**Hand-over after the visit to a regional door-hardware chain**

They want a deadbolt lock for house doors, worked by key from indoors as well as outdoors. Many of their customers have glass beside the door, and a thief who breaks it must find nothing to turn by hand. Expect 200,000 locks a year, each with three keys.

- **Door:** 35 to 45 mm thick, with a 54 mm cross bore, a 25.4 mm edge bore and an edge recess of 25.4 by 57.2 mm. Two 4 mm wood screws sit 41.3 mm apart in the recess.
- **Backset:** 60.3 or 69.9 mm, within 0.5 mm. The shops will stock one lock for both, set without tools or loose parts.
- **Fitting:** one person, from indoors, with no fixing within reach outdoors. It covers the cross bore by 3 mm or more all round and stands no more than 30 mm off the door.
- **Bolt:** throw of a full 25.4 mm; no more than 1 mm proud when withdrawn. It holds 670 N on its end and 3 kN sideways, 5 mm from the door's edge. It must resist a hacksaw in the door gap, and should snap to either end and never rest half thrown.
- **Keys:** any locksmith must be able to cut them to KW1 five-pin spacing and depths. The key comes out with the bolt thrown or withdrawn. People force keys when a door binds, so allow for 1 N·m.
- **Life:** 100,000 cycles. The outdoor side stands in rain and must not show rust.
- **Mass:** 520 g at most with keys, so that a packed carton of 24 stays under 15 kg.
- **Cost:** 7 euros ex works.

We are a mid-sized hardware maker with presses, machining, zinc casting and assembly. Suppliers nearby offer forging, extrusion, plastics moulding, powder metal, springs, heat treatment, painting, plating and standard fasteners.

---

## What the door leaves us

The latch enters through a 25.4 mm hole and its drive must work inside the cross bore. I place two side plates 8 mm apart, each 0.91 mm thick, so the case reaches 4.9 mm either side of the door's middle, and the hub's ends 5.1 mm. On a 35 mm door that leaves the plug 17.5 − 5.1 = 12.4 mm per side.

A five-pin plug with its rear drive is 33.3 mm long, so at least 20.9 mm must stand outside. I put the key face 26 mm off the door. The screw posts use the remaining depth and end 0.6 mm from the case on the thinnest door.

Load cases:
- **End load, 670 N:** the bolt must not drive the hub back.
- **Side load, 3 kN:** the bolt passes through two plates, a faceplate and a back plate, rather than one.
- **Clamping:** 1.5 N·m on an M4 screw gives 1.5 / (0.2 × 0.004) = 1,875 N, so 3.75 kN for two.
- **Forced key, 1 N·m:** this twists the driving blade.

## Choices that shape the lock

| Question | Option | At the brief's limits | Result |
|---|---|---|---|
| Holding the thrown bolt | Lever in a slot, 100° swing | 16.6 mm lever; 670 N puts 7.1 N·m on the hub | Needs a separate deadlock |
| | Crank and link past dead centre | Load presses the crank onto its stop | Chosen |
| Two backsets | Loose extension | A part to lose | Ruled out by the brief |
| | Plain helix over half a turn | Climbs 18° at the tube; greased steel holds about 9° | A push unwinds it |
| | Ramp with a level seat at each end | A push cannot turn it | Chosen |
| Cylinder body | Solid 30 mm zinc block | About 95 g more per lock, 565 g in all | Over 520 g |
| | Barrel, pin rib and two posts | 470 g in all | Chosen |
| Outside ring | Turned brass | 74 cm³ of bar for each | Loses on cost |
| | Drawn sheet | Little scrap | Chosen |

## An inch of throw from 100 degrees

The plug sits 6.5 mm below the bolt's axis, with its pins above it. The hub shares the plug's axis, which leaves room over it for an 18.2 mm crank. With 9.5 mm links, a 100° swing moves the rod 25.9 mm.

Dead centre is at 180° − asin(11.5 / 27.7) = 155.5°. The thrown crank stops at 159°, 3.5° past it. The links then lean 31.6°, so 670 N on the bolt becomes 790 N in the links and 410 N upward on the rod. The rod's tail passes that thrust to the port in the tube's end.

A leaf spring under a pointed cam pushes the hub toward either stop. It is 0.3 mm thick, and its arms taper so that they bend evenly.

## Half a turn for the other backset

The installer turns the faceplate half a turn. A tongue of the outer tube runs in a cam slot of the inner tube, and a pin in the bolt runs in a matching groove of the rod. Both tracks have 35° of level seat, 110° of ramp and 35° of level seat, and both move 9.5 mm. Case and drive therefore lengthen together. Spring flaps click into windows at each end.

## Two keys on one hub

If both plugs were fixed to the hub, the locked one would block the other. Each plug therefore has one lug, which runs free over 106° before it drives its tailpiece. That exceeds the hub's 100°, so that the key can return upright and come out in either state, if play and tolerances leave enough of the 6°.

The two tailpiece blades pass side by side through one hub slot, which also takes up the door's thickness. A 4.2 by 1.21 mm blade sees about 600 MPa of shear at 1 N·m, so it is hardened carbon steel. To spring back, it must yield at 600 / 0.58 = 1,030 MPa or more, and its hardness has yet to be set for that.

## Clamping through a thin shell

Two screws from indoors pull both units together. The visible collar is 0.61 mm stainless steel. A 0.91 mm plated liner behind it leads the screw load from the cylinder's seat to the backing plate. Three lugs staked up from the outdoor body keep its collar on while the screws are driven.

## Materials and processes

| Pieces | Material | Process and what it asks |
|---|---|---|
| Collars, face caps, faceplate | Stainless 304 | Drawn or stamped, brushed; each from a single thickness of sheet |
| Liners, backing plates, outer tube, tailpiece caps | DC01, zinc plated | Drawn and pierced; round corners |
| Side plates | HC380LA, zinc plated | Blanked and folded; holes clear of bends |
| Inner tube | C45, zinc plated | Stamped and rolled; butt seam |
| Links, tailpieces, back plate | C45, hardened, zinc plated | Blanked; tailpieces bent |
| Hub | Sintered steel, hardened | One pressing axis |
| Bodies, bolt, rod | Zinc; bolt nickel plated | Die-cast; draft, cored hollows |
| Plugs, keys | Plugs brass, keys hard nickel silver; nickel plated | Plugs turned and broached; keys blanked and milled |
| Tumbler pins | Brass | Turned or headed |
| Pin springs, key ring, spring covers | Stainless 304 | Coiled wire; folded strip |
| Plug clips, shields | Stainless 301 | Blanked from hard strip |
| Hub spring | Spring steel | Formed strip; large bend radii |
| Rivets, pivot pins, bolt pin | C10C, zinc plated | Cold headed |

**Bought:** M4×70 class 10.9 screws with small heads, a hardened 2.5×24 mm dowel, and a small brass screw hook for the wall. The dowel lies loose in the bolt and rolls under a saw.

## Order of assembly

1. Join hub and rod with links and pivot pins. Close them between the side plates with the leaf spring and two rivets, and stake this frame to the outer tube.
2. Put the dowel in the bolt and stake its mouth. Slide the bolt on the rod and press in its pin.
3. Join inner tube, back plate and faceplate. Slide them over the bolt until the tabs click, then press in the tongue.
4. Crimp a face cap on each body. Fit plug, clip, shield, tailpiece and cap, then pins, springs and cover.
5. Add collar and liner, stake the outdoor lugs, and roll the collar over its backing plate.
6. Wind the keys on their ring. On the door, the installer joins the two units through the latch with the two long screws.

## Check against the brief

Two changes are not yet in the model below, and they hold up its release: smaller radii where cam and leaf meet, and safer heads on the long screws. Tests and sums may add four more: a harder faceplate, a second dowel, a wider free arc and a shallower groove in the key.

| Target | Verdict |
|---|---|
| Bores, recess | Met: 25.2 mm across the case, 25.4 by 57.2 mm faceplate |
| Doors 35 to 45 mm | Met: at 45 mm the tailpieces enter the hub by 7.7 mm and the screws hold 11 mm of thread |
| Both backsets | Met: 60.3 and 69.8 mm, ±0.1 mm play |
| Nothing to turn by hand indoors | Met: only a key moves the bolt. The two screw heads are within reach, though, so a thief with a screwdriver could take the lock apart. That stays open until they have heads that only a special bit turns. **In a fire, people without a key are trapped:** a wall hook comes in the box, to keep one key near the door, out of reach from the glass. Will the chain sell it only for homes with another way out? |
| Fitted from indoors | Met: no screw shows outdoors |
| Cover 3 mm | Met: 4 mm, or 3.4 mm with the unit off centre |
| Projection 30 mm | Met: 26 mm |
| Throw 25.4 mm | Not shown yet: 25.6 mm with all play against it, but with parts of nominal size. Half-plays of 0.1 + 4 × 0.05 + 0.075 = 0.375 would leave only 25.0 of a nominal 25.4, and the tongue's play takes 0.1 more. The bolt therefore stands 26.1 mm out: 26.1 − 0.375 − 0.1 = 25.6, which leaves 0.2 mm for the parts' tolerances. These have to be added up before release |
| Withdrawn, 1 mm proud | Not shown yet: 26.1 − 25.9 + 0.375 + 0.1 = 0.7 mm with nominal parts, which leaves 0.3 mm for their tolerances; the same tally must settle it |
| 670 N on the end | To be tested. The geometry stays locked, but the port's edge sees 410 / (2.4 × 0.91) = 190 MPa and may dent. In DC01, which yields at 280 MPa at most, I estimate first local yield at about 490 N in the back plate and 640 N in a side plate. The back plate is therefore of hardened C45, which yields at 700 MPa or more: 490 × 700 / 280 = 1,225 N. The side plates are of HC380LA, which is a little harder to fold and stake: 640 × 380 / 280 = 870 N |
| 3 kN sideways | **Missed:** with a back plate of 0.91 mm DC01, I estimate first yield near 1 kN, and the webs beside the bolt yield through at about 1.6 kN. They must carry 3 / 1.6 = 1.9 times as much. The back plate is therefore of hardened C45 and 0.5 mm thicker, about all that the bolt's heel allows, in a recess 2.8 + 0.5 = 3.3 mm deep. Whether that is enough, or the faceplate must be harder too, has to be worked out and tested |
| Hacksaw | To be tested. The one dowel lies near the bolt's top at the short backset and, as the bolt turns over, near its bottom at the long one; a cut from the other side meets zinc first. If the bolt can be broken off that way, it needs a second dowel there |
| Snaps to either end | **Partly missed:** greased, I estimate it can still rest between 45° and 55° of swing, and over more if it runs dry. Cam and leaf must meet on smaller radii, which tightens the strip's bend at the crest and adds wear. That narrows the range but cannot close it, so samples must show whether a hand can still leave the bolt there |
| KW1 cuts | Met: first cut at 6.27 mm, 3.81 mm pitch, 0.58 mm steps |
| Key comes out in either state | Not shown: 106° of free arc against 100° of swing, and I expect play to take 3° to 4° of the difference. Whether the rest covers the tolerances of lug, tailpiece and hub has to be worked out; if not, the free arc must grow |
| Key forced at 1 N·m | **Missed:** a brass key twists from about 0.66 N·m, by estimate. It needs a metal at least 1 / 0.66 = 1.5 times as strong. The keys are therefore of hard nickel silver, which is dearer and slower to cut. It comes close, and a twist test has to settle whether it is enough. If it isn't, the blade's 1 mm deep groove must become shallower, and the keyway with it |
| 100,000 cycles | To be tested. The leaf reaches an estimated 800 MPa twice a cycle |
| Rain | To be tested. Outside faces are stainless steel or nickel plated; nothing is sealed, and hub and leaf rely on grease |
| 520 g | Met: 470 g, and about 5 g for the wall hook |
| 7 euros | Not costed yet: the sum is still to be done for 200,000 locks a year, with tools and the dearer keys. Drawn shells, die castings and one latch for both backsets serve it |

design.py (build123d, millimetres) builds the pieces and their assembly, and ends with product, the parts list, where each made piece names the folder of its shop programs. Its other words: bodies: what moves as one, the first standing still; joins: how the copies of a body hold; joints: a tree, each at 0 in the pose drawn; after: joints that move first; holds_by: the pair that keeps a setting, or hand, or load; loose: taken away before the rest moves; flexible: thin and springy; stops: copies that meet at the end of a range; loops: pins that close a linkage; followers: pushed along until they touch; springs: their two ends; order: each copy with the way it comes from, and how far; show: about six seconds of the product at work; stands: false if it is held, hung or bolted down; mounted: what a wall, door or bench holds; set: formed after fitting; slack: loose by nature, but captive; beside: lies by the product; pushed: stays until it is moved on; bends: pressed aside as the other moves; in_place: wound, tied or threaded where it sits; limbs: a latch, tab or flap that bends as part of its piece; yearly: how many are made in a year; spec: the ratings, loads, sizes and flows of such a product; turn: leaves its place by turning. Part 1 of 2:

FILE: design.py
"""Double-cylinder deadbolt: two five-pin cylinders, a toggle latch with two backsets, and three keys."""
from math import cos, degrees, radians, sin, sqrt, tan

from build123d import *


DRILL_POINT = tan(radians(31))  # height of a drill's cone over its radius
UP, DOWN = (Align.CENTER, Align.CENTER, Align.MIN), (Align.CENTER, Align.CENTER, Align.MAX)

# Door preparation to ANSI A115: cross bore 54, edge bore 25.4, backset 2-3/8 or 2-3/4 inch
BACKSET, EXTENSION = 60.3, 9.5
DOOR = 44  # screws, posts and tailpieces suit 35 to 45

# Cylinder units: z runs outward from the door's face, y up
COLLAR_R, COLLAR_TOP_R, COLLAR_H, SKIRT_H, COLLAR_T = 31, 21, 24.5, 2.5, 0.61
COLLAR_LIP_R, RECESS_R = 29.2, 16.8
SEAT_Z, SEAT_HOLE = 21.3, 30.4
LINER_T, LINER_TOP_R, LINER_R, LINER_SKIRT = 0.91, 16.5, 28.7, 2.8  # leads the screws' pull from the seat to the door
BACKING_T, BEAD_R0, BEAD_R1, BEAD_H = 0.76, 22, 26.4, 2.2
OPENING_R, EAR_AT, EAR_ANGLE, EAR_R = 15.5, 16, 44, 2.7
DIMPLE_AT, DIMPLE_ANGLE, DIMPLE_R, DIMPLE_DEPTH = 18.6, -38, 2, 0.5
CAP_R, CAP_T, FACE_Z, CROWN = 16.4, 0.38, 26, 1
FLANGE_Z, BODY_REAR = SEAT_Z + CAP_T, -1.5
PLUG_DROP = 6.5
BARREL_D, BOSS_D, BOSS_RISE, POST_END, DRAFT = 16.8, 7.2, 3, -12, 0.6
# Three staked lugs keep the outdoor collar on its cylinder, free to turn, while the screws are driven from indoors
KEEPERS, KEEPER_W, KEEPER_H, KEEPER_R = (-165, -90, -15), 2.5, 0.8, 15.9
KEEPER_Z, KEEPER_ROOT, KEEPER_CUT = SEAT_Z - COLLAR_T - LINER_T - 0.2, 14.4, 6
BORE = 12.7
RIB_W, RIB_TOP, RIB_STOCK = 5.8, 10, 0.5
DOVETAIL_W, DOVETAIL_H, DOVETAIL_ANGLE = 4.1, 4.3, 8
COVER_T, COVER_W, COVER_LEG = 0.3, 5.9, 3.8
DOVETAIL_R, DOVETAIL_END, COVER_END = 4, 16.9, FLANGE_Z - 0.1
SCREW_D, SCREW_L, SCREW_HEAD, SCREW_RIM, SCREW_Z = 4, 70, 6.5, 0.45, 24.9  # small-headed M4 through screws
SCREWS = [(-11, -3), (11, -3)]
SCREW_HOLE, TAP_DRILL, TAP_SINK, TAP_DEPTH, TAP_DRILL_DEPTH = 4.3, 3.3, 5, 23, 25

# Plug and pins: y runs up from the plug's axis
PLUG_D, PLUG_HEAD_D, PLUG_HEAD_H, PLUG_CHAMFER, PLUG_HOLE = BORE - 0.06, 13.7, 2, 0.5, 14.3
PLUG_SEAT_D, PLUG_SEAT_DEPTH = PLUG_HEAD_D + 0.3, PLUG_HEAD_H - 0.15 * DRILL_POINT  # the head seats on a drilled cone
LEAD_IN_D, LEAD_IN_Y, LEAD_IN_DEPTH = 6.4, -3.4, 0.15
CLIP_D, CLIP_T, CLIP_MOUTH, PLUG_FLOAT = 14, 0.61, 11, 0.1
CLIP_Z, GROOVE_W, GROOVE_D = BODY_REAR - CLIP_T - PLUG_FLOAT, 0.7, 11.6
# The plug's end is stepped down, so that with the clip off it leaves the bore with its cap on, to be repinned
STEP_Z, STEP_D, CRIMP_W, CRIMP_D = -3.1, 11.6, 1.1, 10.5
PLUG_REAR, LUG_H, LUG_ROOT, LUG_W, FREE_ARC = -5, 1.9, 3.6, 2.5, 106
PIN_D, CHAMBER_D, PIN_REST, TOP_PIN_L, PIN_CROWN, PIN_CHAMFER = 2.9, 3, -1.5, 4.3, 0.15, 0.3
PIN_SHORT = 0.03  # a low top pin rides up on its chamfer, but a high bottom pin would bind
BODY_CHAMBER_D, CHAMBER_SHIFT = 3.2, 0.1  # the pins still rise with the plug pulled 0.3 forward
CHAMBER_DEPTH = BORE / 2 - PIN_REST - CHAMBER_D / 2 * DRILL_POINT
SPRING_D, SPRING_WIRE, SPRING_FREE, SPRING_COILS = 2.8, 0.2, 11.5, 8
SHIELD_D, SHIELD_T = STEP_D - 0.1, 0.46  # shuts the keyway's end, so that no wire reaches the tailpiece
TAIL_T, TAIL_W, TAIL_L, TAIL_GAP = 1.21, 4.2, 19.6, 0.15  # the two blades pass each other side by side in the hub
TAIL_HEAD, TAIL_ROOT, TAIL_RELIEF, TAIL_BEND_R, TAIL_BEVEL = 11.2, -2, 1.5, 1.5 * TAIL_T, (0.6, 1.6)
TAIL_CAP_T, TAIL_CAP_HOLE = 0.38, 5.5

# Key to the KW1 five-pin spacing and depths: x from the shoulder to the tip, y from the blade's back
CODE = (4, 4, 3, 4, 6)
FIRST_CUT, PITCH, FIRST_DEPTH, DEPTH_STEP, CUT_FLAT = 6.27, 3.81, 8.36, 0.58, 2.38
CUTS = [(FIRST_CUT + i * PITCH, FIRST_DEPTH - (number - 1) * DEPTH_STEP) for i, number in enumerate(CODE)]
KEY_T, BLADE_H, BLADE_L, TIP_H = 1.9, 8.5, 27, 3.4
KEY_BACK = -6.25  # the blade's back runs on the bore
BOW_L, BOW_W, BOW_Y, NECK_W, BOW_RIM, COIN = 23.5, 22, 3.8, 12, 1.2, 0.1
GROOVE_R = 20  # run-out of the grooves
GROOVES = [(1, 1, 2.6, 1), (1, 4.3, 4.8, 0.2), (1, 5.5, 9.5, 0.4), (-1, 4.8, 8.8, 0.65)]  # side, from y, to y, depth
KEY_EYE = [(3.4, 0, 2), (9, -9.6, 0.6), (9, 9.6, 0.6)]  # corners and their radii, from the bow's top
KEYWAY = [(-1.05, -1), (1.05, -1), (1.05, 1.1), (0.05, 1.1), (0.05, 2.5), (1.05, 2.5), (1.05, 5.6), (0.65, 5.8),
          (0.65, 8.6), (-0.4, 8.6), (-0.4, 6.1), (-1.05, 4.9)]
RING_R, RING_WIRE, RING_PITCH, RING_TURNS = 9.5, 0.8, 0.85, 1.9

# Latch case: z runs into the door from its edge, y up
FACEPLATE_W, FACEPLATE_H, FACEPLATE_T = 25.4, 57.2, 1.21
FIXINGS, FIXING_HOLE, FIXING_SINK = [(0, -20.65), (0, 20.65)], 4.5, 7.6  # for DIN 7997 4 mm wood screws
BACK_W, BACK_H, BACK_T, BACK_Z = 23, 50, 1.41, 1.6
EYELET_D, EYELET_HOLE, EYELET_SHOULDER, EYELET_FLARE, FLARE_H = 5.8, 6, 7, 6.8, 0.3
TUBE_R, INNER_T, INNER_L, SEAM = 9.15, 0.76, 32, 0.4  # the seam lies underneath
INNER_Z = BACK_Z + BACK_T
TUBE_LUG, TUBE_LUG_L, LUG_PLAY, SPREAD = 5.8, 2.5, 0.2, 0.35  # four staked lugs, of which one ties the seam
OUTER_R, OUTER_T, OUTER_Z, OUTER_END, OUTER_CORNER = 10.9, 0.91, 6.5, 37.8, 2.4
WINDOW_L, WINDOW_H, TAB_Z = 4.4, 3.5, 21.5
FLAP_W, FLAP_ROOT, FLAP_TIP, FLAP_CUT = 3.8, 6.5, 24.3, 1  # a spring flap on each side
# The tab rises toward the flap's tip; its play leaves all end load to the tongue and the through screws
TAB_ENDS = [(TAB_Z - WINDOW_L / 2 + 0.25, 0.15), (TAB_Z + WINDOW_L / 2 - 0.25, 0.3)]  # z, height
TAB_FOOT, TAB_CREST = WINDOW_H, 2.8
# Half a turn of the faceplate changes the backset. The outer tube's tongue runs in a slot of the inner tube and the bolt pin
# in a groove of the rod; both tracks have the same ramp, and a level seat and a stop at each end
TWIST, DWELL = 180, 35
LEAD = 360 * EXTENSION / (TWIST - 2 * DWELL)
TONGUE_ANGLE, TONGUE_ARC, TONGUE_W, TONGUE_CUT, TONGUE_SET = 37, 20, 3, 1, 0.65
SLOT_SEAT, SLOT_RAMP, SLOT_END, SLOT_CORNER = TONGUE_W + 0.2, 5, 1.95, 0.4
PORT_D, PORT_Y, PORT_PLAY = 9.2, 4, 0.15  # the rod's way through the tube's end
BOLT_D, BOLT_FLATS, BOLT_PLAY, BOLT_OUT = 18, 14, 0.3, 26.1  # play may take 0.5 of the throw
BOLT_L, BOLT_BORE, BOLT_BORE_L, BOLT_CORE, BOLT_CORE_L = 36, 9.2, 22.5, 8.8, 32
HEEL_L, HEEL_FLATS = 6.5, 16.4  # the heel fills the tube but for the flaps' room
BOLT_PIN_D, BOLT_PIN_HOLE, BOLT_PIN_L, BOLT_PIN_AT, BOLT_PIN_TIP = 5, 4.97, 6, 6.8, 2.5
BOLT_PIN_HEAD, BOLT_PIN_RIM = 5.6, 0.2  # its countersunk head sets the depth
BOLT_PIN_SINK = BOLT_PIN_HEAD + BOLT_D - 2 * (BOLT_PIN_TIP + BOLT_PIN_L - BOLT_PIN_RIM)
ROLLER_D, ROLLER_L, ROLLER_Y, ROLLER_HOLE, ROLLER_DEPTH = 2.5, 24, 6.8, 2.6, 25

# Latch drive: x to the rear and y up, from the hub's axis; thrown or withdrawn, it lies within the edge bore
SIDE_T, SIDE_GAP, SIDE_TOP, CHEEK_TOP, CHEEK_END = 0.91, 8, 16.3, 17.5, -12
SIDE_FRONT = OUTER_END - BACKSET
SIDE_REAR, SIDE_BOTTOM, SIDE_LUG, SIDE_LUG_Y, STAKE_H = 22.5, -5.1, 5, 3, 0.5
FOLD_TOP, FOLD_R, FOLD_TAB, FOLD_SEAM = 17.7, 0.5, 2.3, 0.4
FAR_FOLD = (4.5, 1.9)  # its length, and the flat of its lip
NEAR_FOLD = (SIDE_REAR - SIDE_FRONT, 0.95)  # it runs on to the rear, and the links swing past its lip
RELIEF, RELIEF_X = 1, SIDE_FRONT + FAR_FOLD[0]  # a notch parts the far plate's fold from its cheek
FOLD_Y = FOLD_TOP - SIDE_T - FOLD_R
NEAR_TOP = [(SIDE_REAR, FOLD_Y)]
FAR_TOP = [(SIDE_REAR, SIDE_TOP, 2), (CHEEK_END, SIDE_TOP, 6), (RELIEF_X + RELIEF, CHEEK_TOP, 0.6),
           (RELIEF_X + RELIEF, FOLD_Y - RELIEF, 0.45), (RELIEF_X, FOLD_Y - RELIEF, 0.45), (RELIEF_X, FOLD_Y)]
HORN_FRONT, HORN_REAR, HORN_PEAK, HORN_HOLLOW, HORN_R = -18.5, -11.5, 19.8, 17.6, 1.5  # on the crank, in the case's open top
HORN_STOP_Y = 15  # withdrawn, its rear flank lies on a rivet
CRANK, LINK, PIVOT_Y, THROWN, SWING = 18.2, 9.5, 11.5, 159, 100  # thrown, the crank lies past dead centre
KNEE, KNEE_ANGLE, KNEE_R, ARM_W = 14.5, 90 + SWING / 2, 2.9, 4.2  # the arm is cranked to pass the screws
EYE_R, EYE_T = 3.2, 2.4
HUB_D, HUB_HOLE, HUB_W, HUB_L = 8, 8.15, SIDE_GAP - 0.2, SIDE_GAP + 2.2
HUB_SLOT, HUB_FUNNEL = (TAIL_W + 0.4, 2 * (TAIL_T + TAIL_GAP)), 0.8
CAM_R, CAM_FLANK, CAM_PEAK, CAM_FOOT = 4.2, 5.7, 7.2, 49  # the peak passes the leaf's crest at mid-swing
LEAF_T, LEAF_W, LEAF_NECK, LEAF_L, LEAF_MIDDLE, LEAF_EAR = 0.3, SIDE_GAP - 1, 1.2, 41.6, 2, 1.2
LEAF_Y, LEAF_BEND_R, LEAF_FLANK, LEAF_FALL, LEAF_RISE = -4.34, 1.75, 2.45, 30, 6  # of its middle line
LEAF_PRELOAD = 1.5  # free, the crest stands so much higher over the ears
EAR_SLOT, EAR_SLOT_Y, EAR_SLOT_PITCH = (2.3, 1.35), -3.2, 39.9
LINK_T, LINK_W = 0.76, 5
RIVET_D, RIVET_HOLE, RIVET_HEAD_H, SPACER_D = 2.5, 2.65, 0.6, 4
PIVOT_D, PIVOT_HOLE, PIVOT_L = 3.5, 3.6, EYE_T + 0.2  # its shoulders hold the links clear of the eye
PIVOT_TAIL, LINK_HOLE, PIVOT_HEAD_H = 2.4, 2.5, 0.25
UPSET = 1.5  # a rivet head's width over its tail's diameter
ROD_D, ROD_HEAD_L, ROD_SHOULDER, ROD_HEEL = BOLT_BORE - 0.2, 21.5, 0.2, 3.6
ROD_NECK_W, ROD_NECK_L, ROD_TAPER, FIN_H, FIN_RAMP = 5.4, 12, 5, 8.8, (3, 9)
RUN_FLOOR, RUN_SEAT, RUN_RAMP = BOLT_PIN_TIP - 0.2, BOLT_PIN_D + 0.2, 9.5  # the bolt pin's groove


def polar(radius, angle):
    return Vector(radius * cos(radians(angle)), radius * sin(radians(angle)))


def pivot(angle):
    """Where the link meets the rod when the crank stands at this angle."""
    pin = polar(CRANK, angle)
    return Vector(pin.X - sqrt(LINK**2 - (PIVOT_Y - pin.Y) ** 2), PIVOT_Y)


CRANK_PIN, ROD_PIN = polar(CRANK, THROWN), pivot(THROWN)
THROW = pivot(THROWN - SWING).X - ROD_PIN.X
BOLT_REAR = BOLT_L - BOLT_OUT - BACKSET
ROD_L = ROD_PIN.X - BOLT_REAR
SPACERS = [CRANK_PIN + polar(EYE_R + SPACER_D / 2, THROWN + 90),  # they are the crank's two stops
           Vector(HORN_REAR + SPACER_D / 2, HORN_STOP_Y).rotate(Axis.Z, -SWING)]


def pin_length(number):
    return PLUG_D / 2 - PIN_SHORT - KEY_BACK - CUTS[CODE.index(number)][1]


def spring_length(number):
    return RIB_TOP + PLUG_DROP - PIN_REST - pin_length(number) - TOP_PIN_L


def rounded(corners):
    """A face from its corners (x, y) or (x, y, radius)."""
    with BuildSketch() as face:
        with BuildLine():
            FilletPolyline([c[:2] for c in corners], radius=[c[2] if len(c) > 2 else 0 for c in corners], close=True)
        make_face()
    return face.sketch


def drawn(middle, radii, thickness):
    """A round shell of one thickness about its middle line (r, z), which starts flat."""
    with BuildPart() as shell:
        with BuildSketch(Plane.XZ):
            with BuildLine():
                FilletPolyline(middle, radius=radii)
            trace(line_width=thickness)
        revolve()
    return shell.part


def domed(inset):
    """The cylinder's crowned front: the cap's outside, or one thickness in, the body's flange."""
    r, top, back = CAP_R - inset, FACE_Z - inset, SEAT_Z + inset
    with BuildPart() as front:
        with BuildSketch(Plane.XZ) as section:
            with BuildLine():
                TangentArc((0, top), (r, top - CROWN), tangent=(1, 0))
                Polyline((r, top - CROWN), (r, back), (0, back), (0, top))
            make_face()
            rear, fore = section.vertices().group_by(Axis.X)[-1].sort_by(Axis.Y)
            fillet(fore, 3 * CAP_T - inset)
            fillet(section.vertices().sort_by_distance(rear)[0], 2 * CAP_T - inset)
        revolve()
    return front.part


def drilled(d, depth):
    """The room that a drill leaves, from z = 0 down."""
    with BuildPart() as hole:
        with BuildSketch(Plane.XZ):
            Polygon((0, 0), (0, -depth - d / 2 * DRILL_POINT), (d / 2, -depth), (d / 2, 0), align=None)
        revolve()
    return hole.part


def make_collar(rolled=True, hole=SEAT_HOLE):
    half = COLLAR_T / 2
    seat, recess, top, skirt = SEAT_Z - half, RECESS_R + half, COLLAR_H - half, COLLAR_R - half
    middle = [(hole / 2, seat), (recess, seat), (recess, top), (COLLAR_TOP_R - half, top), (skirt, SKIRT_H)]
    radii = [0.95, 0.95, 1.5, 2]
    if rolled:
        return drawn(middle + [(skirt, half), (COLLAR_LIP_R, half)], radii + [0.95], COLLAR_T)
    return drawn(middle + [(skirt + 0.3, COLLAR_LIP_R - skirt + 0.7)], radii, COLLAR_T)  # flared to let the backing plate in


def make_collar_liner(hole=SEAT_HOLE):
    seat = SEAT_Z - COLLAR_T - LINER_T / 2
    return drawn([(hole / 2, seat), (LINER_TOP_R, seat), (LINER_R, LINER_SKIRT), (LINER_R, COLLAR_T + BACKING_T)], 2, LINER_T)


def opening():
    with BuildSketch() as shape:
        Circle(OPENING_R)
        with PolarLocations(EAR_AT, 3):
            Circle(EAR_R)
    return shape.sketch


def make_backing_plate(pierced=True):
    flat, rim = COLLAR_T + BACKING_T / 2, COLLAR_R - COLLAR_T - BACKING_T / 2
    bead = [(BEAD_R0, flat), (BEAD_R0 + 1.8, flat - BEAD_H), (BEAD_R1 - 0.9, flat - BEAD_H), (BEAD_R1, flat)]
    with BuildPart() as plate:
        # the bead centres the unit in the door's bore; the turned-up rim butts on the collar's cone
        add(drawn([(0, flat), *bead, (rim, flat), (rim, SKIRT_H - 0.4)], [1.1] * 4 + [BACKING_T], BACKING_T))
        with Locations((0, 0, COLLAR_T + DIMPLE_DEPTH - DIMPLE_R)), PolarLocations(DIMPLE_AT, 3, DIMPLE_ANGLE):
            Sphere(DIMPLE_R + BACKING_T, arc_size1=45, align=None)
            Sphere(DIMPLE_R, mode=Mode.SUBTRACT)
        if pierced:
            extrude(opening(), 2 * flat, mode=Mode.SUBTRACT)
    return plate.part


def make_face_cap(holes, crimped=True):
    with BuildPart() as cap:
        add(domed(0))
        add(domed(CAP_T), mode=Mode.SUBTRACT)
        if crimped:
            Cylinder(SEAT_HOLE / 2, FLANGE_Z, align=UP, mode=Mode.SUBTRACT)
        else:
            split(bisect_by=Plane.XY.offset(FLANGE_Z + CAP_T))
            extrude(cap.faces().sort_by(Axis.Z)[0], CAP_R - SEAT_HOLE / 2)
        for x, y, d in holes:
            with Locations((x, y, FACE_Z)):
                Hole(d / 2, FACE_Z - FLANGE_Z - CAP_T)
    return cap.part


OUTER_CAP_HOLES = [(0, -PLUG_DROP, PLUG_HOLE)]
INNER_CAP_HOLES = [(0, -PLUG_DROP, PLUG_SEAT_D), *[(x, y, SCREW_HEAD + 0.2) for x, y in SCREWS]]  # the indoor face


def make_outer_face_cap():
    return make_face_cap(OUTER_CAP_HOLES)


def make_inner_face_cap():
    return make_face_cap(INNER_CAP_HOLES)


def body_stock():
    """Barrel, rib and screw bosses behind the flange, without holes."""
    length, bosses = FLANGE_Z - BODY_REAR, [(x, y + BOSS_RISE / 2) for x, y in SCREWS]
    with BuildPart() as body:
        with BuildSketch(Plane.XY.offset(FLANGE_Z)) as section:
            with Locations((0, -PLUG_DROP)):
                Circle(BARREL_D / 2)
                Rectangle(RIB_W, PLUG_DROP + RIB_TOP + RIB_STOCK, align=(Align.CENTER, Align.MIN))
            with Locations(bosses):
                SlotCenterToCenter(BOSS_RISE, BOSS_D, rotation=90)
            fillet(section.vertices().filter_by(lambda v: Vector(v.X, v.Y + PLUG_DROP).length < BARREL_D / 2 + 0.01), 0.8)
        extrude(amount=length, taper=DRAFT)
        # the bosses run on as posts, which hold the screws close to the latch
        with BuildSketch(Plane.XY.offset(FLANGE_Z + length)), Locations(bosses):
            SlotCenterToCenter(BOSS_RISE, BOSS_D - 2 * length * tan(radians(DRAFT)), rotation=90)
        extrude(amount=BODY_REAR - POST_END, taper=DRAFT)
        mirror(about=Plane.XY.offset(FLANGE_Z), mode=Mode.REPLACE)
        add(domed(CAP_T))
        fillet(body.faces().filter_by(Plane.XY).sort_by(Axis.Z)[-1].inner_wires()[0].edges(), 0.3)
        split(bisect_by=Plane.ZX.offset(0.6 - CAP_R))  # a flat for the gate
    return body.part

def bored_body():
    seat = drilled(PLUG_SEAT_D, PLUG_SEAT_DEPTH)
    with BuildPart() as flank:
        with BuildSketch():
            SlotCenterPoint((0, 0), (DOVETAIL_END, 0), 2 * DOVETAIL_R)
        extrude(amount=DOVETAIL_H, taper=DOVETAIL_ANGLE)
    with BuildPart() as body:
        add(body_stock())
        with Locations((0, RIB_TOP, FLANGE_Z)):
            Box(2 * RIB_W, 2, FACE_Z, align=(Align.CENTER, Align.MIN, Align.MAX), mode=Mode.SUBTRACT)
        with Locations(Plane.ZX.offset(RIB_TOP - DOVETAIL_H)), GridLocations(0, DOVETAIL_W + 2 * DOVETAIL_R, 1, 2):
            add(flank.part, mode=Mode.SUBTRACT)
        with Locations((0, -PLUG_DROP, FACE_Z)):
            add(seat, mode=Mode.SUBTRACT)
            Hole(BORE / 2)
        with Locations([Plane((0, RIB_TOP, FACE_Z + CHAMBER_SHIFT - x), z_dir=(0, 1, 0)) for x, _ in CUTS]):
            Cylinder(BODY_CHAMBER_D / 2, RIB_TOP + PLUG_DROP, align=DOWN, mode=Mode.SUBTRACT)
    return body.part

def make_outer_body(staked=True):
    with BuildPart() as body:
        add(bored_body())
        tap_hole = drilled(TAP_DRILL, TAP_DRILL_DEPTH)
        with Locations([Plane((x, y, POST_END), z_dir=(0, 0, -1)) for x, y in SCREWS]):
            add(tap_hole, mode=Mode.SUBTRACT)
            CounterSinkHole(SCREW_D / 2, TAP_SINK / 2, TAP_DEPTH, 90)
        if staked:  # a chisel pushes each lug up from the barrel or a boss, and leaves a notch behind it
            planes = [Plane.XZ.rotated((0, 0, angle)) for angle in KEEPERS]
            with BuildSketch(*planes), Locations((KEEPER_ROOT, KEEPER_Z - KEEPER_H)):
                Rectangle(KEEPER_R - KEEPER_ROOT, KEEPER_H, align=Align.MIN)
            extrude(amount=KEEPER_W / 2, both=True)
            with BuildSketch(*planes), Locations((KEEPER_ROOT, KEEPER_Z - KEEPER_H)):
                Polygon((0, 0), (SEAT_HOLE / 2 - KEEPER_ROOT, -KEEPER_CUT), (SEAT_HOLE / 2 - KEEPER_ROOT, 0), align=None)
            extrude(amount=KEEPER_W / 2, both=True, mode=Mode.SUBTRACT)
    return body.part


def make_inner_body():
    with BuildPart() as body:
        add(bored_body())
        with Locations([(x, y, SCREW_Z + 0.1) for x, y in SCREWS]):
            CounterSinkHole(SCREW_HOLE / 2, SCREW_HEAD / 2 + 0.1, counter_sink_angle=90)
    return body.part


def make_spring_cover(crimped=True):
    top, low = COVER_W / 2, RIB_TOP - COVER_LEG
    foot = DOVETAIL_W / 2 + (DOVETAIL_H - COVER_LEG) * tan(radians(DOVETAIL_ANGLE)) if crimped else top
    inside = rounded([(foot, low), (top, RIB_TOP, COVER_T), (-top, RIB_TOP, COVER_T), (-foot, low)])
    with BuildPart() as cover:
        with BuildSketch(Plane.XY.offset(BODY_REAR)):
            offset(inside, COVER_T, mode=Mode.ADD)
            add(inside, mode=Mode.SUBTRACT)
            split(bisect_by=Plane.ZX.offset(low))
        extrude(amount=DOVETAIL_END - BODY_REAR)
        with Locations((0, RIB_TOP, DOVETAIL_END)):  # a tongue covers the first chamber
            Box(DOVETAIL_W, COVER_T, COVER_END - DOVETAIL_END, align=(Align.CENTER, Align.MIN, Align.MIN))
    return cover.part


def lug(play=0):
    """The plug's driving lug, on +x."""
    return Pos(LUG_ROOT - play, 0) * Rectangle(PLUG_D, LUG_W + 2 * play, align=(Align.MIN, Align.CENTER), mode=Mode.PRIVATE)


def make_plug():
    head = drilled(PLUG_HEAD_D, PLUG_HEAD_H)
    with BuildPart() as plug:
        with Locations((0, 0, FACE_Z)):
            add(head)
            Cylinder(PLUG_D / 2, FACE_Z - STEP_Z, align=DOWN)
            Cylinder(STEP_D / 2, FACE_Z - PLUG_REAR + LUG_H, align=DOWN)
        rims = plug.edges().filter_by(GeomType.CIRCLE).sort_by(Axis.Z)
        chamfer([rims[0], rims[-1]], PLUG_CHAMFER)
        for z, width, d in ((CLIP_Z, GROOVE_W, GROOVE_D), (STEP_Z - CRIMP_W, CRIMP_W, CRIMP_D)):
            with BuildSketch(Plane.XY.offset(z)):
                Circle(BORE)
                Circle(d / 2, mode=Mode.SUBTRACT)
            extrude(amount=width, mode=Mode.SUBTRACT)
        with BuildSketch(Plane.XY.offset(PLUG_REAR)):
            Circle(BORE)
            add(lug(), mode=Mode.SUBTRACT)
        extrude(amount=-LUG_H, mode=Mode.SUBTRACT)
        with BuildSketch(), Locations((0, KEY_BACK)):
            Polygon(*KEYWAY, align=None)
        extrude(amount=FACE_Z, both=True, mode=Mode.SUBTRACT)
        lead_in = drilled(LEAD_IN_D, LEAD_IN_DEPTH)
        chamber = drilled(CHAMBER_D, CHAMBER_DEPTH)
        with Locations((0, LEAD_IN_Y, FACE_Z)):
            add(lead_in, mode=Mode.SUBTRACT)
        with Locations([Plane((0, BORE / 2, FACE_Z - x), z_dir=(0, 1, 0)) for x, _ in CUTS]):
            add(chamber, mode=Mode.SUBTRACT)
    return plug.part


def make_bottom_pin(number):
    r, length = PIN_D / 2, pin_length(number)
    with BuildPart() as pin:
        with BuildSketch(Plane.XZ):
            Polygon((0, 0), (r, r * DRILL_POINT), (r, length - PIN_CROWN - PIN_CHAMFER), (r - PIN_CHAMFER, length - PIN_CROWN),
                    (r / 3, length), (0, length), align=None)
        revolve()
    return pin.part


def make_dowel(d, length, edge=PIN_CHAMFER):
    with BuildPart() as pin:
        Cylinder(d / 2, length, align=UP)
        chamfer(pin.edges().filter_by(GeomType.CIRCLE), edge)
    return pin.part


def make_top_pin():
    return make_dowel(PIN_D, TOP_PIN_L)


def make_pin_spring(number):
    with BuildPart() as spring:
        Cylinder(SPRING_D / 2, spring_length(number), align=UP)
        Hole(SPRING_D / 2 - SPRING_WIRE)
    return spring.part


def make_plug_clip():
    with BuildPart() as clip:
        with BuildSketch() as shape:
            Circle(CLIP_D / 2)
            Circle(GROOVE_D / 2 - 0.1, mode=Mode.SUBTRACT)  # it grips the groove's floor
            Rectangle(CLIP_D, CLIP_MOUTH, align=(Align.MIN, Align.CENTER), mode=Mode.SUBTRACT)
            fillet(shape.vertices().group_by(Axis.X)[-1], 0.4)
        extrude(amount=CLIP_T)
    return clip.part


def make_shield():
    with BuildPart() as shield:
        with BuildSketch():
            Circle(SHIELD_D / 2)
            add(lug(0.1), mode=Mode.SUBTRACT)
        extrude(amount=SHIELD_T)
    return shield.part


def tailpiece_head():
    """A disc, open round the blade and over the arc in which the plug's lug runs free."""
    x, y, _ = polar(2 * TAIL_HEAD, FREE_ARC / 2)
    with BuildSketch() as head:
        Circle(TAIL_HEAD / 2)
        with Locations((-LUG_W / 2 / sin(radians(FREE_ARC / 2)), 0)):
            Polygon((0, 0), (x, -y), (x, y), align=None, mode=Mode.SUBTRACT)
        with Locations((TAIL_ROOT, 0)):
            RectangleRounded(TAIL_HEAD, TAIL_W + 2 * TAIL_RELIEF, 0.7, align=(Align.MIN, Align.CENTER), mode=Mode.SUBTRACT)
        fillet(head.vertices().filter_by(lambda v: v.X > 0), 0.3)
    return head.sketch


def tailpiece_side(root=TAIL_ROOT):
    """The blade's edge: bent down from the head, and bevelled where it meets the other blade."""
    x = (TAIL_GAP + TAIL_T) / 2
    with BuildSketch(Plane.XZ) as side:
        with BuildLine():
            FilletPolyline((root, -TAIL_T / 2), (x, -TAIL_T / 2), (x, -TAIL_L), radius=TAIL_BEND_R + TAIL_T / 2)
        trace(line_width=TAIL_T)
        with Locations((TAIL_GAP / 2, -TAIL_L)):
            Polygon((0, 0), (TAIL_BEVEL[0], 0), (0, TAIL_BEVEL[1]), align=None, mode=Mode.SUBTRACT)
    return side.sketch


def make_tailpiece():
    with BuildPart() as tailpiece:
        extrude(tailpiece_head(), -TAIL_T)
        extrude(tailpiece_side(), TAIL_W / 2, both=True)
        chamfer(tailpiece.edges().group_by(Axis.Z)[0].filter_by(Axis.X), TAIL_BEVEL[0])
    return tailpiece.part


def make_tailpiece_cap(crimped=True, hole=TAIL_CAP_HOLE):
    half = TAIL_CAP_T / 2
    end, wall, lip = PLUG_REAR - LUG_H - half, STEP_D / 2 + 0.03 + half, STEP_Z - CRIMP_W + half
    if crimped:
        return drawn([(hole / 2, end), (wall, end), (wall, lip), (CRIMP_D / 2 + half, lip + 0.45)], [0.6, 0.4], TAIL_CAP_T)
    return drawn([(hole / 2, end), (wall, end), (wall, lip + 0.8)], 0.6, TAIL_CAP_T)


def make_through_screw():
    with BuildPart() as screw:
        Cylinder(SCREW_D / 2, SCREW_L - SCREW_RIM, align=DOWN)
        Cylinder(SCREW_HEAD / 2, SCREW_RIM, align=UP)
        Cone(SCREW_D / 2, SCREW_HEAD / 2, (SCREW_HEAD - SCREW_D) / 2, align=DOWN)
        with BuildSketch(Plane.XZ, Plane.YZ):
            Polygon((-2.2, SCREW_RIM), (-0.6, -1.8), (0.6, -1.8), (2.2, SCREW_RIM), align=None)
        extrude(amount=0.45, both=True, mode=Mode.SUBTRACT)
    return screw.part


def bolt_section(play=0, flats=BOLT_FLATS):
    with BuildSketch() as section:
        Circle((BOLT_D + play) / 2)
        Rectangle(flats + play, 2 * BOLT_D, mode=Mode.INTERSECT)
        fillet(section.vertices(), 1.5)
    return section.sketch


def faceplate_blank():
    with BuildSketch() as blank:
        RectangleRounded(FACEPLATE_W, FACEPLATE_H, 0.7)
        add(bolt_section(BOLT_PLAY), mode=Mode.SUBTRACT)
    return blank.sketch


def eyeleted(outline, flared=False):
    """The die extrudes the metal of each countersink to a shouldered eyelet, which is flared over the back plate"""
    tip = (EYELET_FLARE, INNER_Z, FLARE_H) if flared else (EYELET_D, INNER_Z, 1.9 * FLARE_H)
    with BuildPart() as plate:
        extrude(outline, FACEPLATE_T)
        for d, z, height in ((EYELET_SHOULDER, 0, BACK_Z), (EYELET_D, BACK_Z, BACK_T), tip):
            with Locations((0, 0, z)), Locations(FIXINGS):
                Cylinder(d / 2, height, align=UP)
        with Locations([Plane((x, y, 0), z_dir=(0, 0, -1)) for x, y in FIXINGS]):
            CounterSinkHole(FIXING_HOLE / 2, FIXING_SINK / 2, counter_sink_angle=90)
    return plate.part


def make_faceplate(riveted=True):
    return eyeleted(faceplate_blank(), riveted)


def tube_lugs(grown):
    """The four lugs, seen from the end and grown all round."""
    with BuildSketch() as lugs:
        with PolarLocations(TUBE_R, 4):
            Rectangle(TUBE_LUG, TUBE_LUG + 2 * grown)
        Circle(TUBE_R + INNER_T + grown, mode=Mode.INTERSECT)
        Circle(TUBE_R - grown, mode=Mode.SUBTRACT)
    return lugs.sketch


def make_back_plate():
    with BuildPart() as plate:
        with BuildSketch():
            RectangleRounded(BACK_W, BACK_H, 4)
            add(bolt_section(BOLT_PLAY), mode=Mode.SUBTRACT)
            with Locations(FIXINGS):
                Circle(EYELET_HOLE / 2, mode=Mode.SUBTRACT)
            add(tube_lugs(LUG_PLAY / 2), mode=Mode.SUBTRACT)
        extrude(amount=BACK_T)
    return plate.part


def track(floor, seat, ramp, end, corner):
    """Room for the backset's half turn: a level seat on +x, a right-hand ramp, and a level seat EXTENSION higher on -x."""
    start, inside, depth = -LEAD * DWELL / 360, floor - 0.2, 3
    with BuildPart() as room:
        with BuildLine():
            Helix(LEAD, LEAD * TWIST / 360, floor, (0, 0, start))
        with BuildSketch(Plane.XZ), Locations((floor + 1, start)):
            Rectangle(depth, ramp)
        sweep(is_frenet=True)
        with Locations((0, 0, EXTENSION / 2)):
            Box(3 * OUTER_R, 3 * OUTER_R, EXTENSION + seat, mode=Mode.INTERSECT)
        with BuildSketch(*[Plane((side * inside, -end, z), (0, 1, 0), (side, 0, 0)) for side, z in ((1, 0), (-1, EXTENSION))]):
            RectangleRounded(7, seat, corner, align=(Align.MIN, Align.CENTER))
        extrude(amount=depth)
        Cylinder(floor, LEAD, mode=Mode.SUBTRACT)
    return room.part


def u_cut(width, length, cut):
    """The cut that frees a tongue, from its root at y = 0."""
    with BuildSketch() as shape:
        RectangleRounded(width + 2 * cut, length + cut, 0.4, align=(Align.CENTER, Align.MIN))
        Rectangle(width, length, align=(Align.CENTER, Align.MIN), mode=Mode.SUBTRACT)
        fillet(shape.vertices().filter_by(lambda v: abs(v.X) < width / 2 + 0.1), 0.4)
    return shape.sketch


def flap_cut():
    return Pos(0, FLAP_ROOT) * u_cut(FLAP_W, FLAP_TIP - FLAP_ROOT, FLAP_CUT)


def make_inner_tube(staked=True):
    outside, lug_length = TUBE_R + INNER_T, BACK_T if staked else TUBE_LUG_L
    slot = track(TUBE_R - 1, SLOT_SEAT, SLOT_RAMP, SLOT_END, SLOT_CORNER)
    with BuildPart() as tube:
        with BuildSketch(Plane.XY.offset(INNER_Z - lug_length)):
            Circle(outside)
            Circle(TUBE_R, mode=Mode.SUBTRACT)
            Rectangle(SEAM, 2 * outside, align=(Align.CENTER, Align.MAX), mode=Mode.SUBTRACT)
        extrude(amount=INNER_L + lug_length)
        with Locations((0, 0, INNER_Z)), GridLocations(outside + TUBE_LUG, outside + TUBE_LUG, 2, 2):
            Box(outside, outside, INNER_Z, align=DOWN, mode=Mode.SUBTRACT)
        with BuildSketch(Plane.YZ):
            add(flap_cut())
        extrude(amount=2 * outside, both=True, mode=Mode.SUBTRACT)
        with Locations(Location((0, 0, TAB_Z), TONGUE_ANGLE)):
            add(slot, mode=Mode.SUBTRACT)
        if staked:
            with BuildSketch(Plane.XY.offset(BACK_Z)):
                add(tube_lugs(2 * SPREAD))
                add(bolt_section(2 * BOLT_PLAY), mode=Mode.SUBTRACT)
            extrude(amount=FACEPLATE_T - BACK_Z)
            # the tabs are raised on the staking mandrel instead of in the die
            foot, crest = TAB_FOOT / 2, TAB_CREST / 2
            for side in (1, -1):
                for r, mode in ((outside, Mode.ADD), (TUBE_R, Mode.SUBTRACT)):
                    for z, height in TAB_ENDS:
                        with BuildSketch(Plane((side * r, 0, z), (side, 0, 0), (0, 0, 1))):
                            Polygon((-0.2, -foot), (height, -crest), (height, crest), (-0.2, foot), align=None)
                    loft(ruled=True, mode=mode)
    return tube.part


def lug_slots():
    """The outer tube's end takes the side plates' lugs"""
    with BuildSketch() as slots, Locations((0, SIDE_LUG_Y - PLUG_DROP)), GridLocations(SIDE_GAP + SIDE_T, 0, 2, 1):
        Rectangle(SIDE_T + LUG_PLAY, SIDE_LUG + LUG_PLAY)
    return slots.sketch


def tongue_cut():
    """Seen along x, as the windows are pierced."""
    tip, root = (polar(OUTER_R - OUTER_T / 2, TONGUE_ANGLE + side * TONGUE_ARC / 2).Y for side in (-1, 1))
    return Location((root, TAB_Z), 90) * u_cut(TONGUE_W, root - tip, TONGUE_CUT)


def make_outer_tube(pierced=True, staked=True):
    wall, end = OUTER_R - OUTER_T / 2, OUTER_END - OUTER_T / 2
    with BuildPart() as tube:
        add(drawn([(0, end), (wall, end), (wall, OUTER_Z)], OUTER_CORNER - OUTER_T / 2, OUTER_T))
        if pierced:
            fillet(tube.faces().sort_by(Axis.Z)[0].outer_wire().edges(), 0.45)
            extrude(lug_slots(), OUTER_END, mode=Mode.SUBTRACT)
            with Locations((0, PORT_Y, OUTER_END)):
                Hole(PORT_D / 2)
            with BuildSketch(Plane.YZ), Locations((0, TAB_Z), (0, TAB_Z - EXTENSION)):
                Rectangle(WINDOW_H, WINDOW_L)
            extrude(amount=2 * OUTER_R, both=True, mode=Mode.SUBTRACT)  # the far side has the same windows
            with BuildSketch(Plane.YZ):
                add(tongue_cut())
                if staked:
                    make_hull()
            extrude(amount=2 * OUTER_R, mode=Mode.SUBTRACT)
        if staked:  # with the inner tube in place, the tongue is pressed down into its slot
            root, sunk = TONGUE_ANGLE + TONGUE_ARC / 2, wall - TONGUE_SET
            with BuildSketch(Plane.XY.offset(TAB_Z)):
                with BuildLine():
                    FilletPolyline(polar(wall, root + 4), polar(wall, root), polar(sunk, root - 4), polar(sunk, root - TONGUE_ARC),
                                   radius=0.6)
                trace(line_width=OUTER_T)
            extrude(amount=TONGUE_W / 2, both=True)
    return tube.part


def bolt_casting():
    """The bolt before it is drilled; its rear is at z = 0."""
    with BuildPart() as bolt:
        extrude(bolt_section(), -BOLT_L)
        fillet(bolt.edges().group_by(Axis.Z)[0], 0.5)
        extrude(bolt_section(flats=HEEL_FLATS), -HEEL_L)
        with BuildSketch():
            Circle(BOLT_CORE / 2)
        extrude(amount=-BOLT_CORE_L, taper=1, mode=Mode.SUBTRACT)
    return bolt.part


def make_bolt(staked=True):
    roller_hole = drilled(ROLLER_HOLE, ROLLER_DEPTH)
    with BuildPart() as bolt:
        add(bolt_casting())
        add(drilled(BOLT_BORE, BOLT_BORE_L), mode=Mode.SUBTRACT)
        with Locations(Plane((0, -BOLT_D / 2, -BOLT_PIN_AT), z_dir=(0, -1, 0))):
            CounterSinkHole(BOLT_PIN_HOLE / 2, BOLT_PIN_SINK / 2, BOLT_D / 2, 90)
        with Locations((0, ROLLER_Y)):
            add(roller_hole, mode=Mode.SUBTRACT)
            if staked:  # the mouth is punched in over the roller
                Cylinder(ROLLER_HOLE / 2, 0.8, align=DOWN)
                CounterBoreHole(ROLLER_HOLE / 2 - SPREAD, ROLLER_HOLE / 2 + SPREAD, 0.35, 1)
    return bolt.part


def make_bolt_pin():
    r, head, rim = BOLT_PIN_D / 2, BOLT_PIN_HEAD / 2, BOLT_PIN_L - BOLT_PIN_RIM
    with BuildPart() as pin:
        with BuildSketch(Plane.XZ):
            Polygon((0, 0), (r - PIN_CHAMFER, 0), (r, PIN_CHAMFER), (r, rim - head + r), (head, rim), (head, BOLT_PIN_L),
                    (0, BOLT_PIN_L), align=None)
        revolve()
    return pin.part


def make_rod():
    """x runs from the bolt's rear, y from its axis."""
    end, low, high = ROD_L + ROD_HEEL, PORT_Y - FIN_H / 2, PORT_Y + FIN_H / 2
    groove = track(RUN_FLOOR, RUN_SEAT, RUN_RAMP, RUN_SEAT / 2, BOLT_PIN_D / 2)
    neck = [(0, ROD_NECK_W / 2), (ROD_NECK_L, ROD_NECK_W / 2), (ROD_NECK_L + ROD_TAPER, EYE_T / 2)]
    with BuildPart() as rod:
        with BuildSketch(Plane.XZ.offset(-low)):  # the neck tapers, so that it leads itself into the port
            Polygon(*[(x, -y) for x, y in neck], *neck[::-1], align=None)
        extrude(amount=-ROD_D)
        Cylinder(ROD_D / 2 - 0.05, 2 * end, rotation=(0, 90, 0), mode=Mode.INTERSECT)
        with BuildSketch():
            add(rounded([(0, low), (end, low, 1.4), (end, high, 1), (FIN_RAMP[1], high, 2), (FIN_RAMP[0], PORT_Y), (0, PORT_Y)]))
            with Locations((ROD_L, PIVOT_Y - PLUG_DROP)):
                Circle(PIVOT_HOLE / 2, mode=Mode.SUBTRACT)
        extrude(amount=EYE_T / 2, both=True)
        with Locations((0, PORT_Y)):
            Cylinder(PORT_D / 2 - PORT_PLAY, 3 * end, rotation=(0, 90, 0), mode=Mode.INTERSECT)
        with BuildSketch(Plane.YZ.offset(ROD_SHOULDER)):
            Circle(ROD_D / 2)
        extrude(amount=-ROD_HEAD_L)
        chamfer(rod.edges().sort_by(Axis.X)[0], 0.5)
        with Locations(Plane((-BOLT_PIN_AT, 0, 0), (0, -1, 0), (-1, 0, 0))):
            add(groove, mode=Mode.SUBTRACT)
    return rod.part

def side_outline(top, staked=False):
    """A side plate below its fold; top holds the corners of its upper edge, from the rear."""
    with BuildSketch() as outline:
        add(rounded([(SIDE_FRONT, SIDE_BOTTOM, 1.2), (SIDE_REAR, SIDE_BOTTOM, 1.2), *top, (SIDE_FRONT, FOLD_Y)]))
        with Locations((SIDE_FRONT, SIDE_LUG_Y)):
            Rectangle(OUTER_T + (0 if staked else 2 * STAKE_H), SIDE_LUG, align=(Align.MAX, Align.CENTER))
        Circle(HUB_HOLE / 2, mode=Mode.SUBTRACT)
        with Locations((0, PLUG_DROP)), Locations(SCREWS):
            Circle(SCREW_HOLE / 2, mode=Mode.SUBTRACT)
        with Locations(SPACERS):
            Circle(RIVET_HOLE / 2, mode=Mode.SUBTRACT)
        with Locations((0, EAR_SLOT_Y)), GridLocations(EAR_SLOT_PITCH, 0, 2, 1):
            RectangleRounded(*EAR_SLOT, 0.2, mode=Mode.SUBTRACT)
    return outline.sketch

def fold_outline(length, lip, root=0):
    """The lip and its tab, which meets the other plate's in the middle; y runs from the end of the bend."""
    tab = (SIDE_GAP - FOLD_SEAM) / 2 - FOLD_R
    return Pos(SIDE_FRONT, 0) * rounded([(0, root), (length, root), (length, lip, 0.6), (FOLD_TAB, lip, (tab - lip) / 2),
                                         (FOLD_TAB, tab, 0.6), (0, tab, 0.6)])


def folded(top, length, lip, staked):
    """A side plate whose upper edge is folded toward -z, from the front over this length."""
    bend = Axis((0, FOLD_Y, -SIDE_T / 2 - FOLD_R), (-1, 0, 0))
    with BuildPart() as plate:
        extrude(side_outline(top, staked), SIDE_T / 2, both=True)
        with BuildSketch(Plane.XZ.offset(-FOLD_Y)), Locations((SIDE_FRONT + length / 2, 0)):
            Rectangle(length, SIDE_T)
        revolve(axis=bend, revolution_arc=90)
        with BuildSketch(Plane((0, FOLD_TOP, bend.position.Z), (1, 0, 0), (0, 1, 0))):
            add(fold_outline(length, lip))
        extrude(amount=-SIDE_T)
        if staked:
            with Locations((SIDE_FRONT - OUTER_T - STAKE_H / 2, SIDE_LUG_Y)):
                Box(STAKE_H, SIDE_LUG + 2 * SPREAD, SIDE_T + 2 * SPREAD)
    return plate.part


def make_folded_side_plate(staked=True):
    return folded(NEAR_TOP, *NEAR_FOLD, staked)


def make_side_plate(staked=True):
    return mirror(folded(FAR_TOP, *FAR_FOLD, staked), Plane.XY)


def make_hub():
    knee, lobe = polar(KNEE, KNEE_ANGLE), KNEE_ANGLE + 180
    horn = rounded([(HORN_FRONT, CRANK_PIN.Y), (HORN_REAR, knee.Y), (HORN_REAR, HORN_PEAK, HORN_R),
                    ((HORN_FRONT + HORN_REAR) / 2, HORN_HOLLOW, HORN_R), (HORN_FRONT, HORN_PEAK, HORN_R)])
    with BuildPart() as hub:
        with BuildSketch() as crank:
            with BuildLine():  # a pointed cam: the leaf drives it down either flank to the stop
                CenterArc((0, 0), CAM_R, lobe + CAM_FOOT, 360 - 2 * CAM_FOOT)
                for foot in (-CAM_FOOT, CAM_FOOT):
                    ThreePointArc(polar(CAM_R, lobe + foot), polar(CAM_FLANK, lobe + foot / 2), polar(CAM_PEAK, lobe))
            make_face()
            fillet(crank.vertices().sort_by_distance((0, 0, 0))[-1], 0.5)
            SlotCenterPoint(knee / 2, knee, ARM_W)
            SlotCenterPoint((knee + CRANK_PIN) / 2, knee, 2 * KNEE_R)
            fillet(crank.vertices().filter_by(lambda v: v.X < 0 and v.Y > 0.5 and Vector(v).length < KNEE - 1.5), 1.5)
            add(horn)
            with Locations(CRANK_PIN):
                Circle(EYE_R)
                Circle(PIVOT_HOLE / 2, mode=Mode.SUBTRACT)
            fillet(crank.vertices().filter_by(lambda v: round(v.X, 1) in (HORN_FRONT, HORN_REAR) and v.Y < HORN_STOP_Y), HORN_R)
        extrude(amount=EYE_T / 2, both=True)
        with BuildSketch():
            add(crank.sketch)
            Circle(FOLD_Y - 0.3, mode=Mode.INTERSECT)  # the full width passes under the fold
            with Locations(CRANK_PIN):
                Circle(EYE_R + 1, mode=Mode.SUBTRACT)  # room for the links
        extrude(amount=HUB_W / 2, both=True)
        Cylinder(HUB_D / 2, HUB_L)
        with BuildSketch() as slot:  # one slot, which the tailpieces can enter in one way only
            RectangleRounded(*HUB_SLOT, 0.25, rotation=KNEE_ANGLE)
        extrude(amount=HUB_L, both=True, mode=Mode.SUBTRACT)
        with BuildSketch(Plane.XY.offset(HUB_L / 2 - HUB_FUNNEL)):
            offset(slot.sketch, 0.2)
        funnel = extrude(amount=HUB_FUNNEL, taper=-40, mode=Mode.SUBTRACT)
        mirror(funnel, Plane.XY, mode=Mode.SUBTRACT)
    return hub.part


def leaf_line():
    """The leaf's middle line as it is fitted: a crest between two arms that rise to the ears."""
    trough = Vector(0, LEAF_Y) + polar(LEAF_FLANK, -LEAF_FALL)
    half = [trough, trough + polar((LEAF_L / 2 - trough.X) / cos(radians(LEAF_RISE)), LEAF_RISE)]
    with BuildLine() as middle:
        FilletPolyline(*[(-p.X, p.Y) for p in half[::-1]], (0, LEAF_Y), *half, radius=LEAF_BEND_R)
    return middle.wire()


def leaf_outline(length=LEAF_L):
    """The arms taper, so that they bend evenly."""
    ear = SIDE_GAP + SIDE_T - LEAF_W / 2  # it fills its slot however the leaf shifts between the plates
    side = [(LEAF_MIDDLE / 2, LEAF_W / 2, 0), (length / 2 - LEAF_EAR, LEAF_NECK / 2, 0.5),
            (length / 2 - LEAF_EAR, ear, 0.3), (length / 2, ear, 0.3)]
    arm = [(x, -y, r) for x, y, r in side] + side[::-1]
    return rounded(arm + [(-x, -y, r) for x, y, r in arm])


def make_hub_spring():
    with BuildPart() as leaf:
        with BuildSketch(Plane.XZ):
            trace(leaf_line(), LEAF_T)
        extrude(amount=SIDE_GAP, both=True)
        extrude(leaf_outline(), 2 * LEAF_Y, mode=Mode.INTERSECT)
    return leaf.part


def make_link():
    with BuildPart() as link:
        with BuildSketch():
            SlotCenterToCenter(LINK, LINK_W)
            with GridLocations(LINK, 0, 2, 1):
                Circle(LINK_HOLE / 2, mode=Mode.SUBTRACT)
        extrude(amount=LINK_T / 2, both=True)
    return link.part


def shouldered(d, length, tail, sheet, head, riveted):
    """A pin that holds two sheets apart, with a tail through each; the tails are spun to low cones."""
    grip = length + 2 * sheet
    with BuildPart() as rivet:
        Cylinder(d / 2, length)
        Cylinder(tail / 2, grip if riveted else grip + 2 * head * (UPSET**2 + UPSET + 1) / 3)
        if riveted:
            with Locations([Plane((0, 0, side * grip / 2), z_dir=(0, 0, side)) for side in (-1, 1)]):
                Cone(UPSET * tail / 2, tail / 2, head, align=UP)
    return rivet.part


def make_pivot_pin(riveted=True):
    return shouldered(PIVOT_D, PIVOT_L, PIVOT_TAIL, LINK_T, PIVOT_HEAD_H, riveted)


def make_spacer_rivet(riveted=True):
    return shouldered(SPACER_D, SIDE_GAP, RIVET_D, SIDE_T, RIVET_HEAD_H, riveted)


def bow():
    side = [(-BOW_L + 6.3, BOW_W / 2, 4), (-4.8, BOW_W / 2, 4), (-2.4, NECK_W / 2 - 1)]
    return rounded([(-BOW_L, 0, 5), *[(x, -y, *r) for x, y, *r in side], *side[::-1]]).moved(Pos(0, BOW_Y))


def key_blank():
    with BuildSketch() as blank:
        add(bow())
        with Locations((-3, BOW_Y)):
            RectangleRounded(6, NECK_W, 1)
        add(rounded([(0, 0), (BLADE_L - 2, 0, 1), (BLADE_L, 2, 1), (BLADE_L, TIP_H, 1),
                     (BLADE_L - BLADE_H + TIP_H, BLADE_H), (0, BLADE_H)]))
        eye = rounded(KEY_EYE)
        with Locations((-BOW_L, BOW_Y)):
            add(eye, mode=Mode.SUBTRACT)
    return blank.sketch


def coined(outline):
    """A key blank with the field inside the bow's rim sunk on both sides."""
    with BuildPart() as blank:
        extrude(outline, KEY_T / 2, both=True)
        with BuildSketch(Plane.XY.offset(KEY_T / 2), Plane.XY.offset(-KEY_T / 2)):
            add(bow())
            offset(amount=-BOW_RIM)
        extrude(amount=COIN, both=True, mode=Mode.SUBTRACT)
    return blank.part


def make_key():
    with BuildPart() as key:
        add(coined(key_blank()))
        for side, low, high, depth in GROOVES:
            with BuildSketch(Plane.XZ.offset(-high)), Locations((BLADE_L, side * (KEY_T / 2 - depth + GROOVE_R))):
                SlotCenterToCenter(2 * BLADE_L, 2 * GROOVE_R)
            extrude(amount=high - low, mode=Mode.SUBTRACT)
        with BuildSketch(), Locations(CUTS):
            Polygon((-CUT_FLAT / 2, 0), (CUT_FLAT / 2, 0), (CUT_FLAT / 2 + 4, 4), (-CUT_FLAT / 2 - 4, 4), align=None)
        extrude(amount=KEY_T, both=True, mode=Mode.SUBTRACT)
    return key.part


def make_key_ring():
    with BuildPart() as ring:
        with BuildLine():
            coil = Helix(RING_PITCH, RING_TURNS * RING_PITCH, RING_R)
        with BuildSketch(Plane(coil @ 0, z_dir=coil % 0)):
            Circle(RING_WIRE / 2)
        sweep(is_frenet=True)
    return ring.part


# Places
AXIS_Z = COLLAR_R
HUB_Z = AXIS_Z - PLUG_DROP
UNITS = [Rot(0, 0, turn) * Location((0, -DOOR / 2, AXIS_Z), (90, 0, 0)) for turn in (0, 180)]  # outdoors, indoors
PLUGS = [unit * Pos(0, -PLUG_DROP) for unit in UNITS]
CHAMBERS = [(plug * Location((0, PIN_REST, FACE_Z - x), (-90, 0, 0)), number)
            for plug in PLUGS for (x, _), number in zip(CUTS, CODE)]
SEATS = [(place * Pos(0, 0, pin_length(number) + TOP_PIN_L), number) for place, number in CHAMBERS]
EDGE = Pos(-BACKSET, 0, AXIS_Z) * Plane.YZ.location
BOLT = EDGE * Pos(0, 0, BOLT_L - BOLT_OUT)
DRIVE = Location((0, 0, HUB_Z), (90, 0, 0))
LINKS = DRIVE * Plane((CRANK_PIN + ROD_PIN) / 2, CRANK_PIN - ROD_PIN, (0, 0, 1)).location
KEYS = [Pos(at) * Rot(0, 0, heading) * Rot(0, dip, 0) * Rot(lean, 0, 0) for at, heading, dip, lean in
        (((-55.1, -79, 4.5), -113, 6, -9), ((-64.9, -70.1, 5.2), -133, 2, -16), ((-68.4, -55.1, 3.3), -169, 0, -9))]
RING = Location((-43, -57, 3.7), (-14, -15, 135))
KEY_SWING = 150


def way_to_plug():
    """Point, axis and angle of the turn, and length of the push, that bring the top key into the outdoor plug."""
    home = PLUGS[0] * Plane((0, KEY_BACK, FACE_Z), x_dir=(0, 0, -1), z_dir=(1, 0, 0)).location
    move = home * (RING * Rot(0, 0, KEY_SWING) * RING.inverse() * KEYS[0]).inverse()
    turn = move.wrapped.Transformation().GetRotation()
    axis, angle = Vector(turn.X(), turn.Y(), turn.Z()).normalized(), turn.GetRotationAngle()
    push = move.position.dot(axis) / axis.Y
    chord = move.position - Vector(0, push, 0)
    return (chord + axis.cross(chord) / tan(angle / 2)) / 2, axis, degrees(angle), push


if __name__ == "__main__":
    collar, backing_plate, cover, screw = make_collar(), make_backing_plate(), make_spring_cover(), make_through_screw()
    plug, clip, top_pin, key = make_plug(), make_plug_clip(), make_top_pin(), make_key()
    liner, shield, tailpiece, tailpiece_cap = make_collar_liner(), make_shield(), make_tailpiece(), make_tailpiece_cap()
    link, pivot_pin, spacer = make_link(), make_pivot_pin(), make_spacer_rivet()
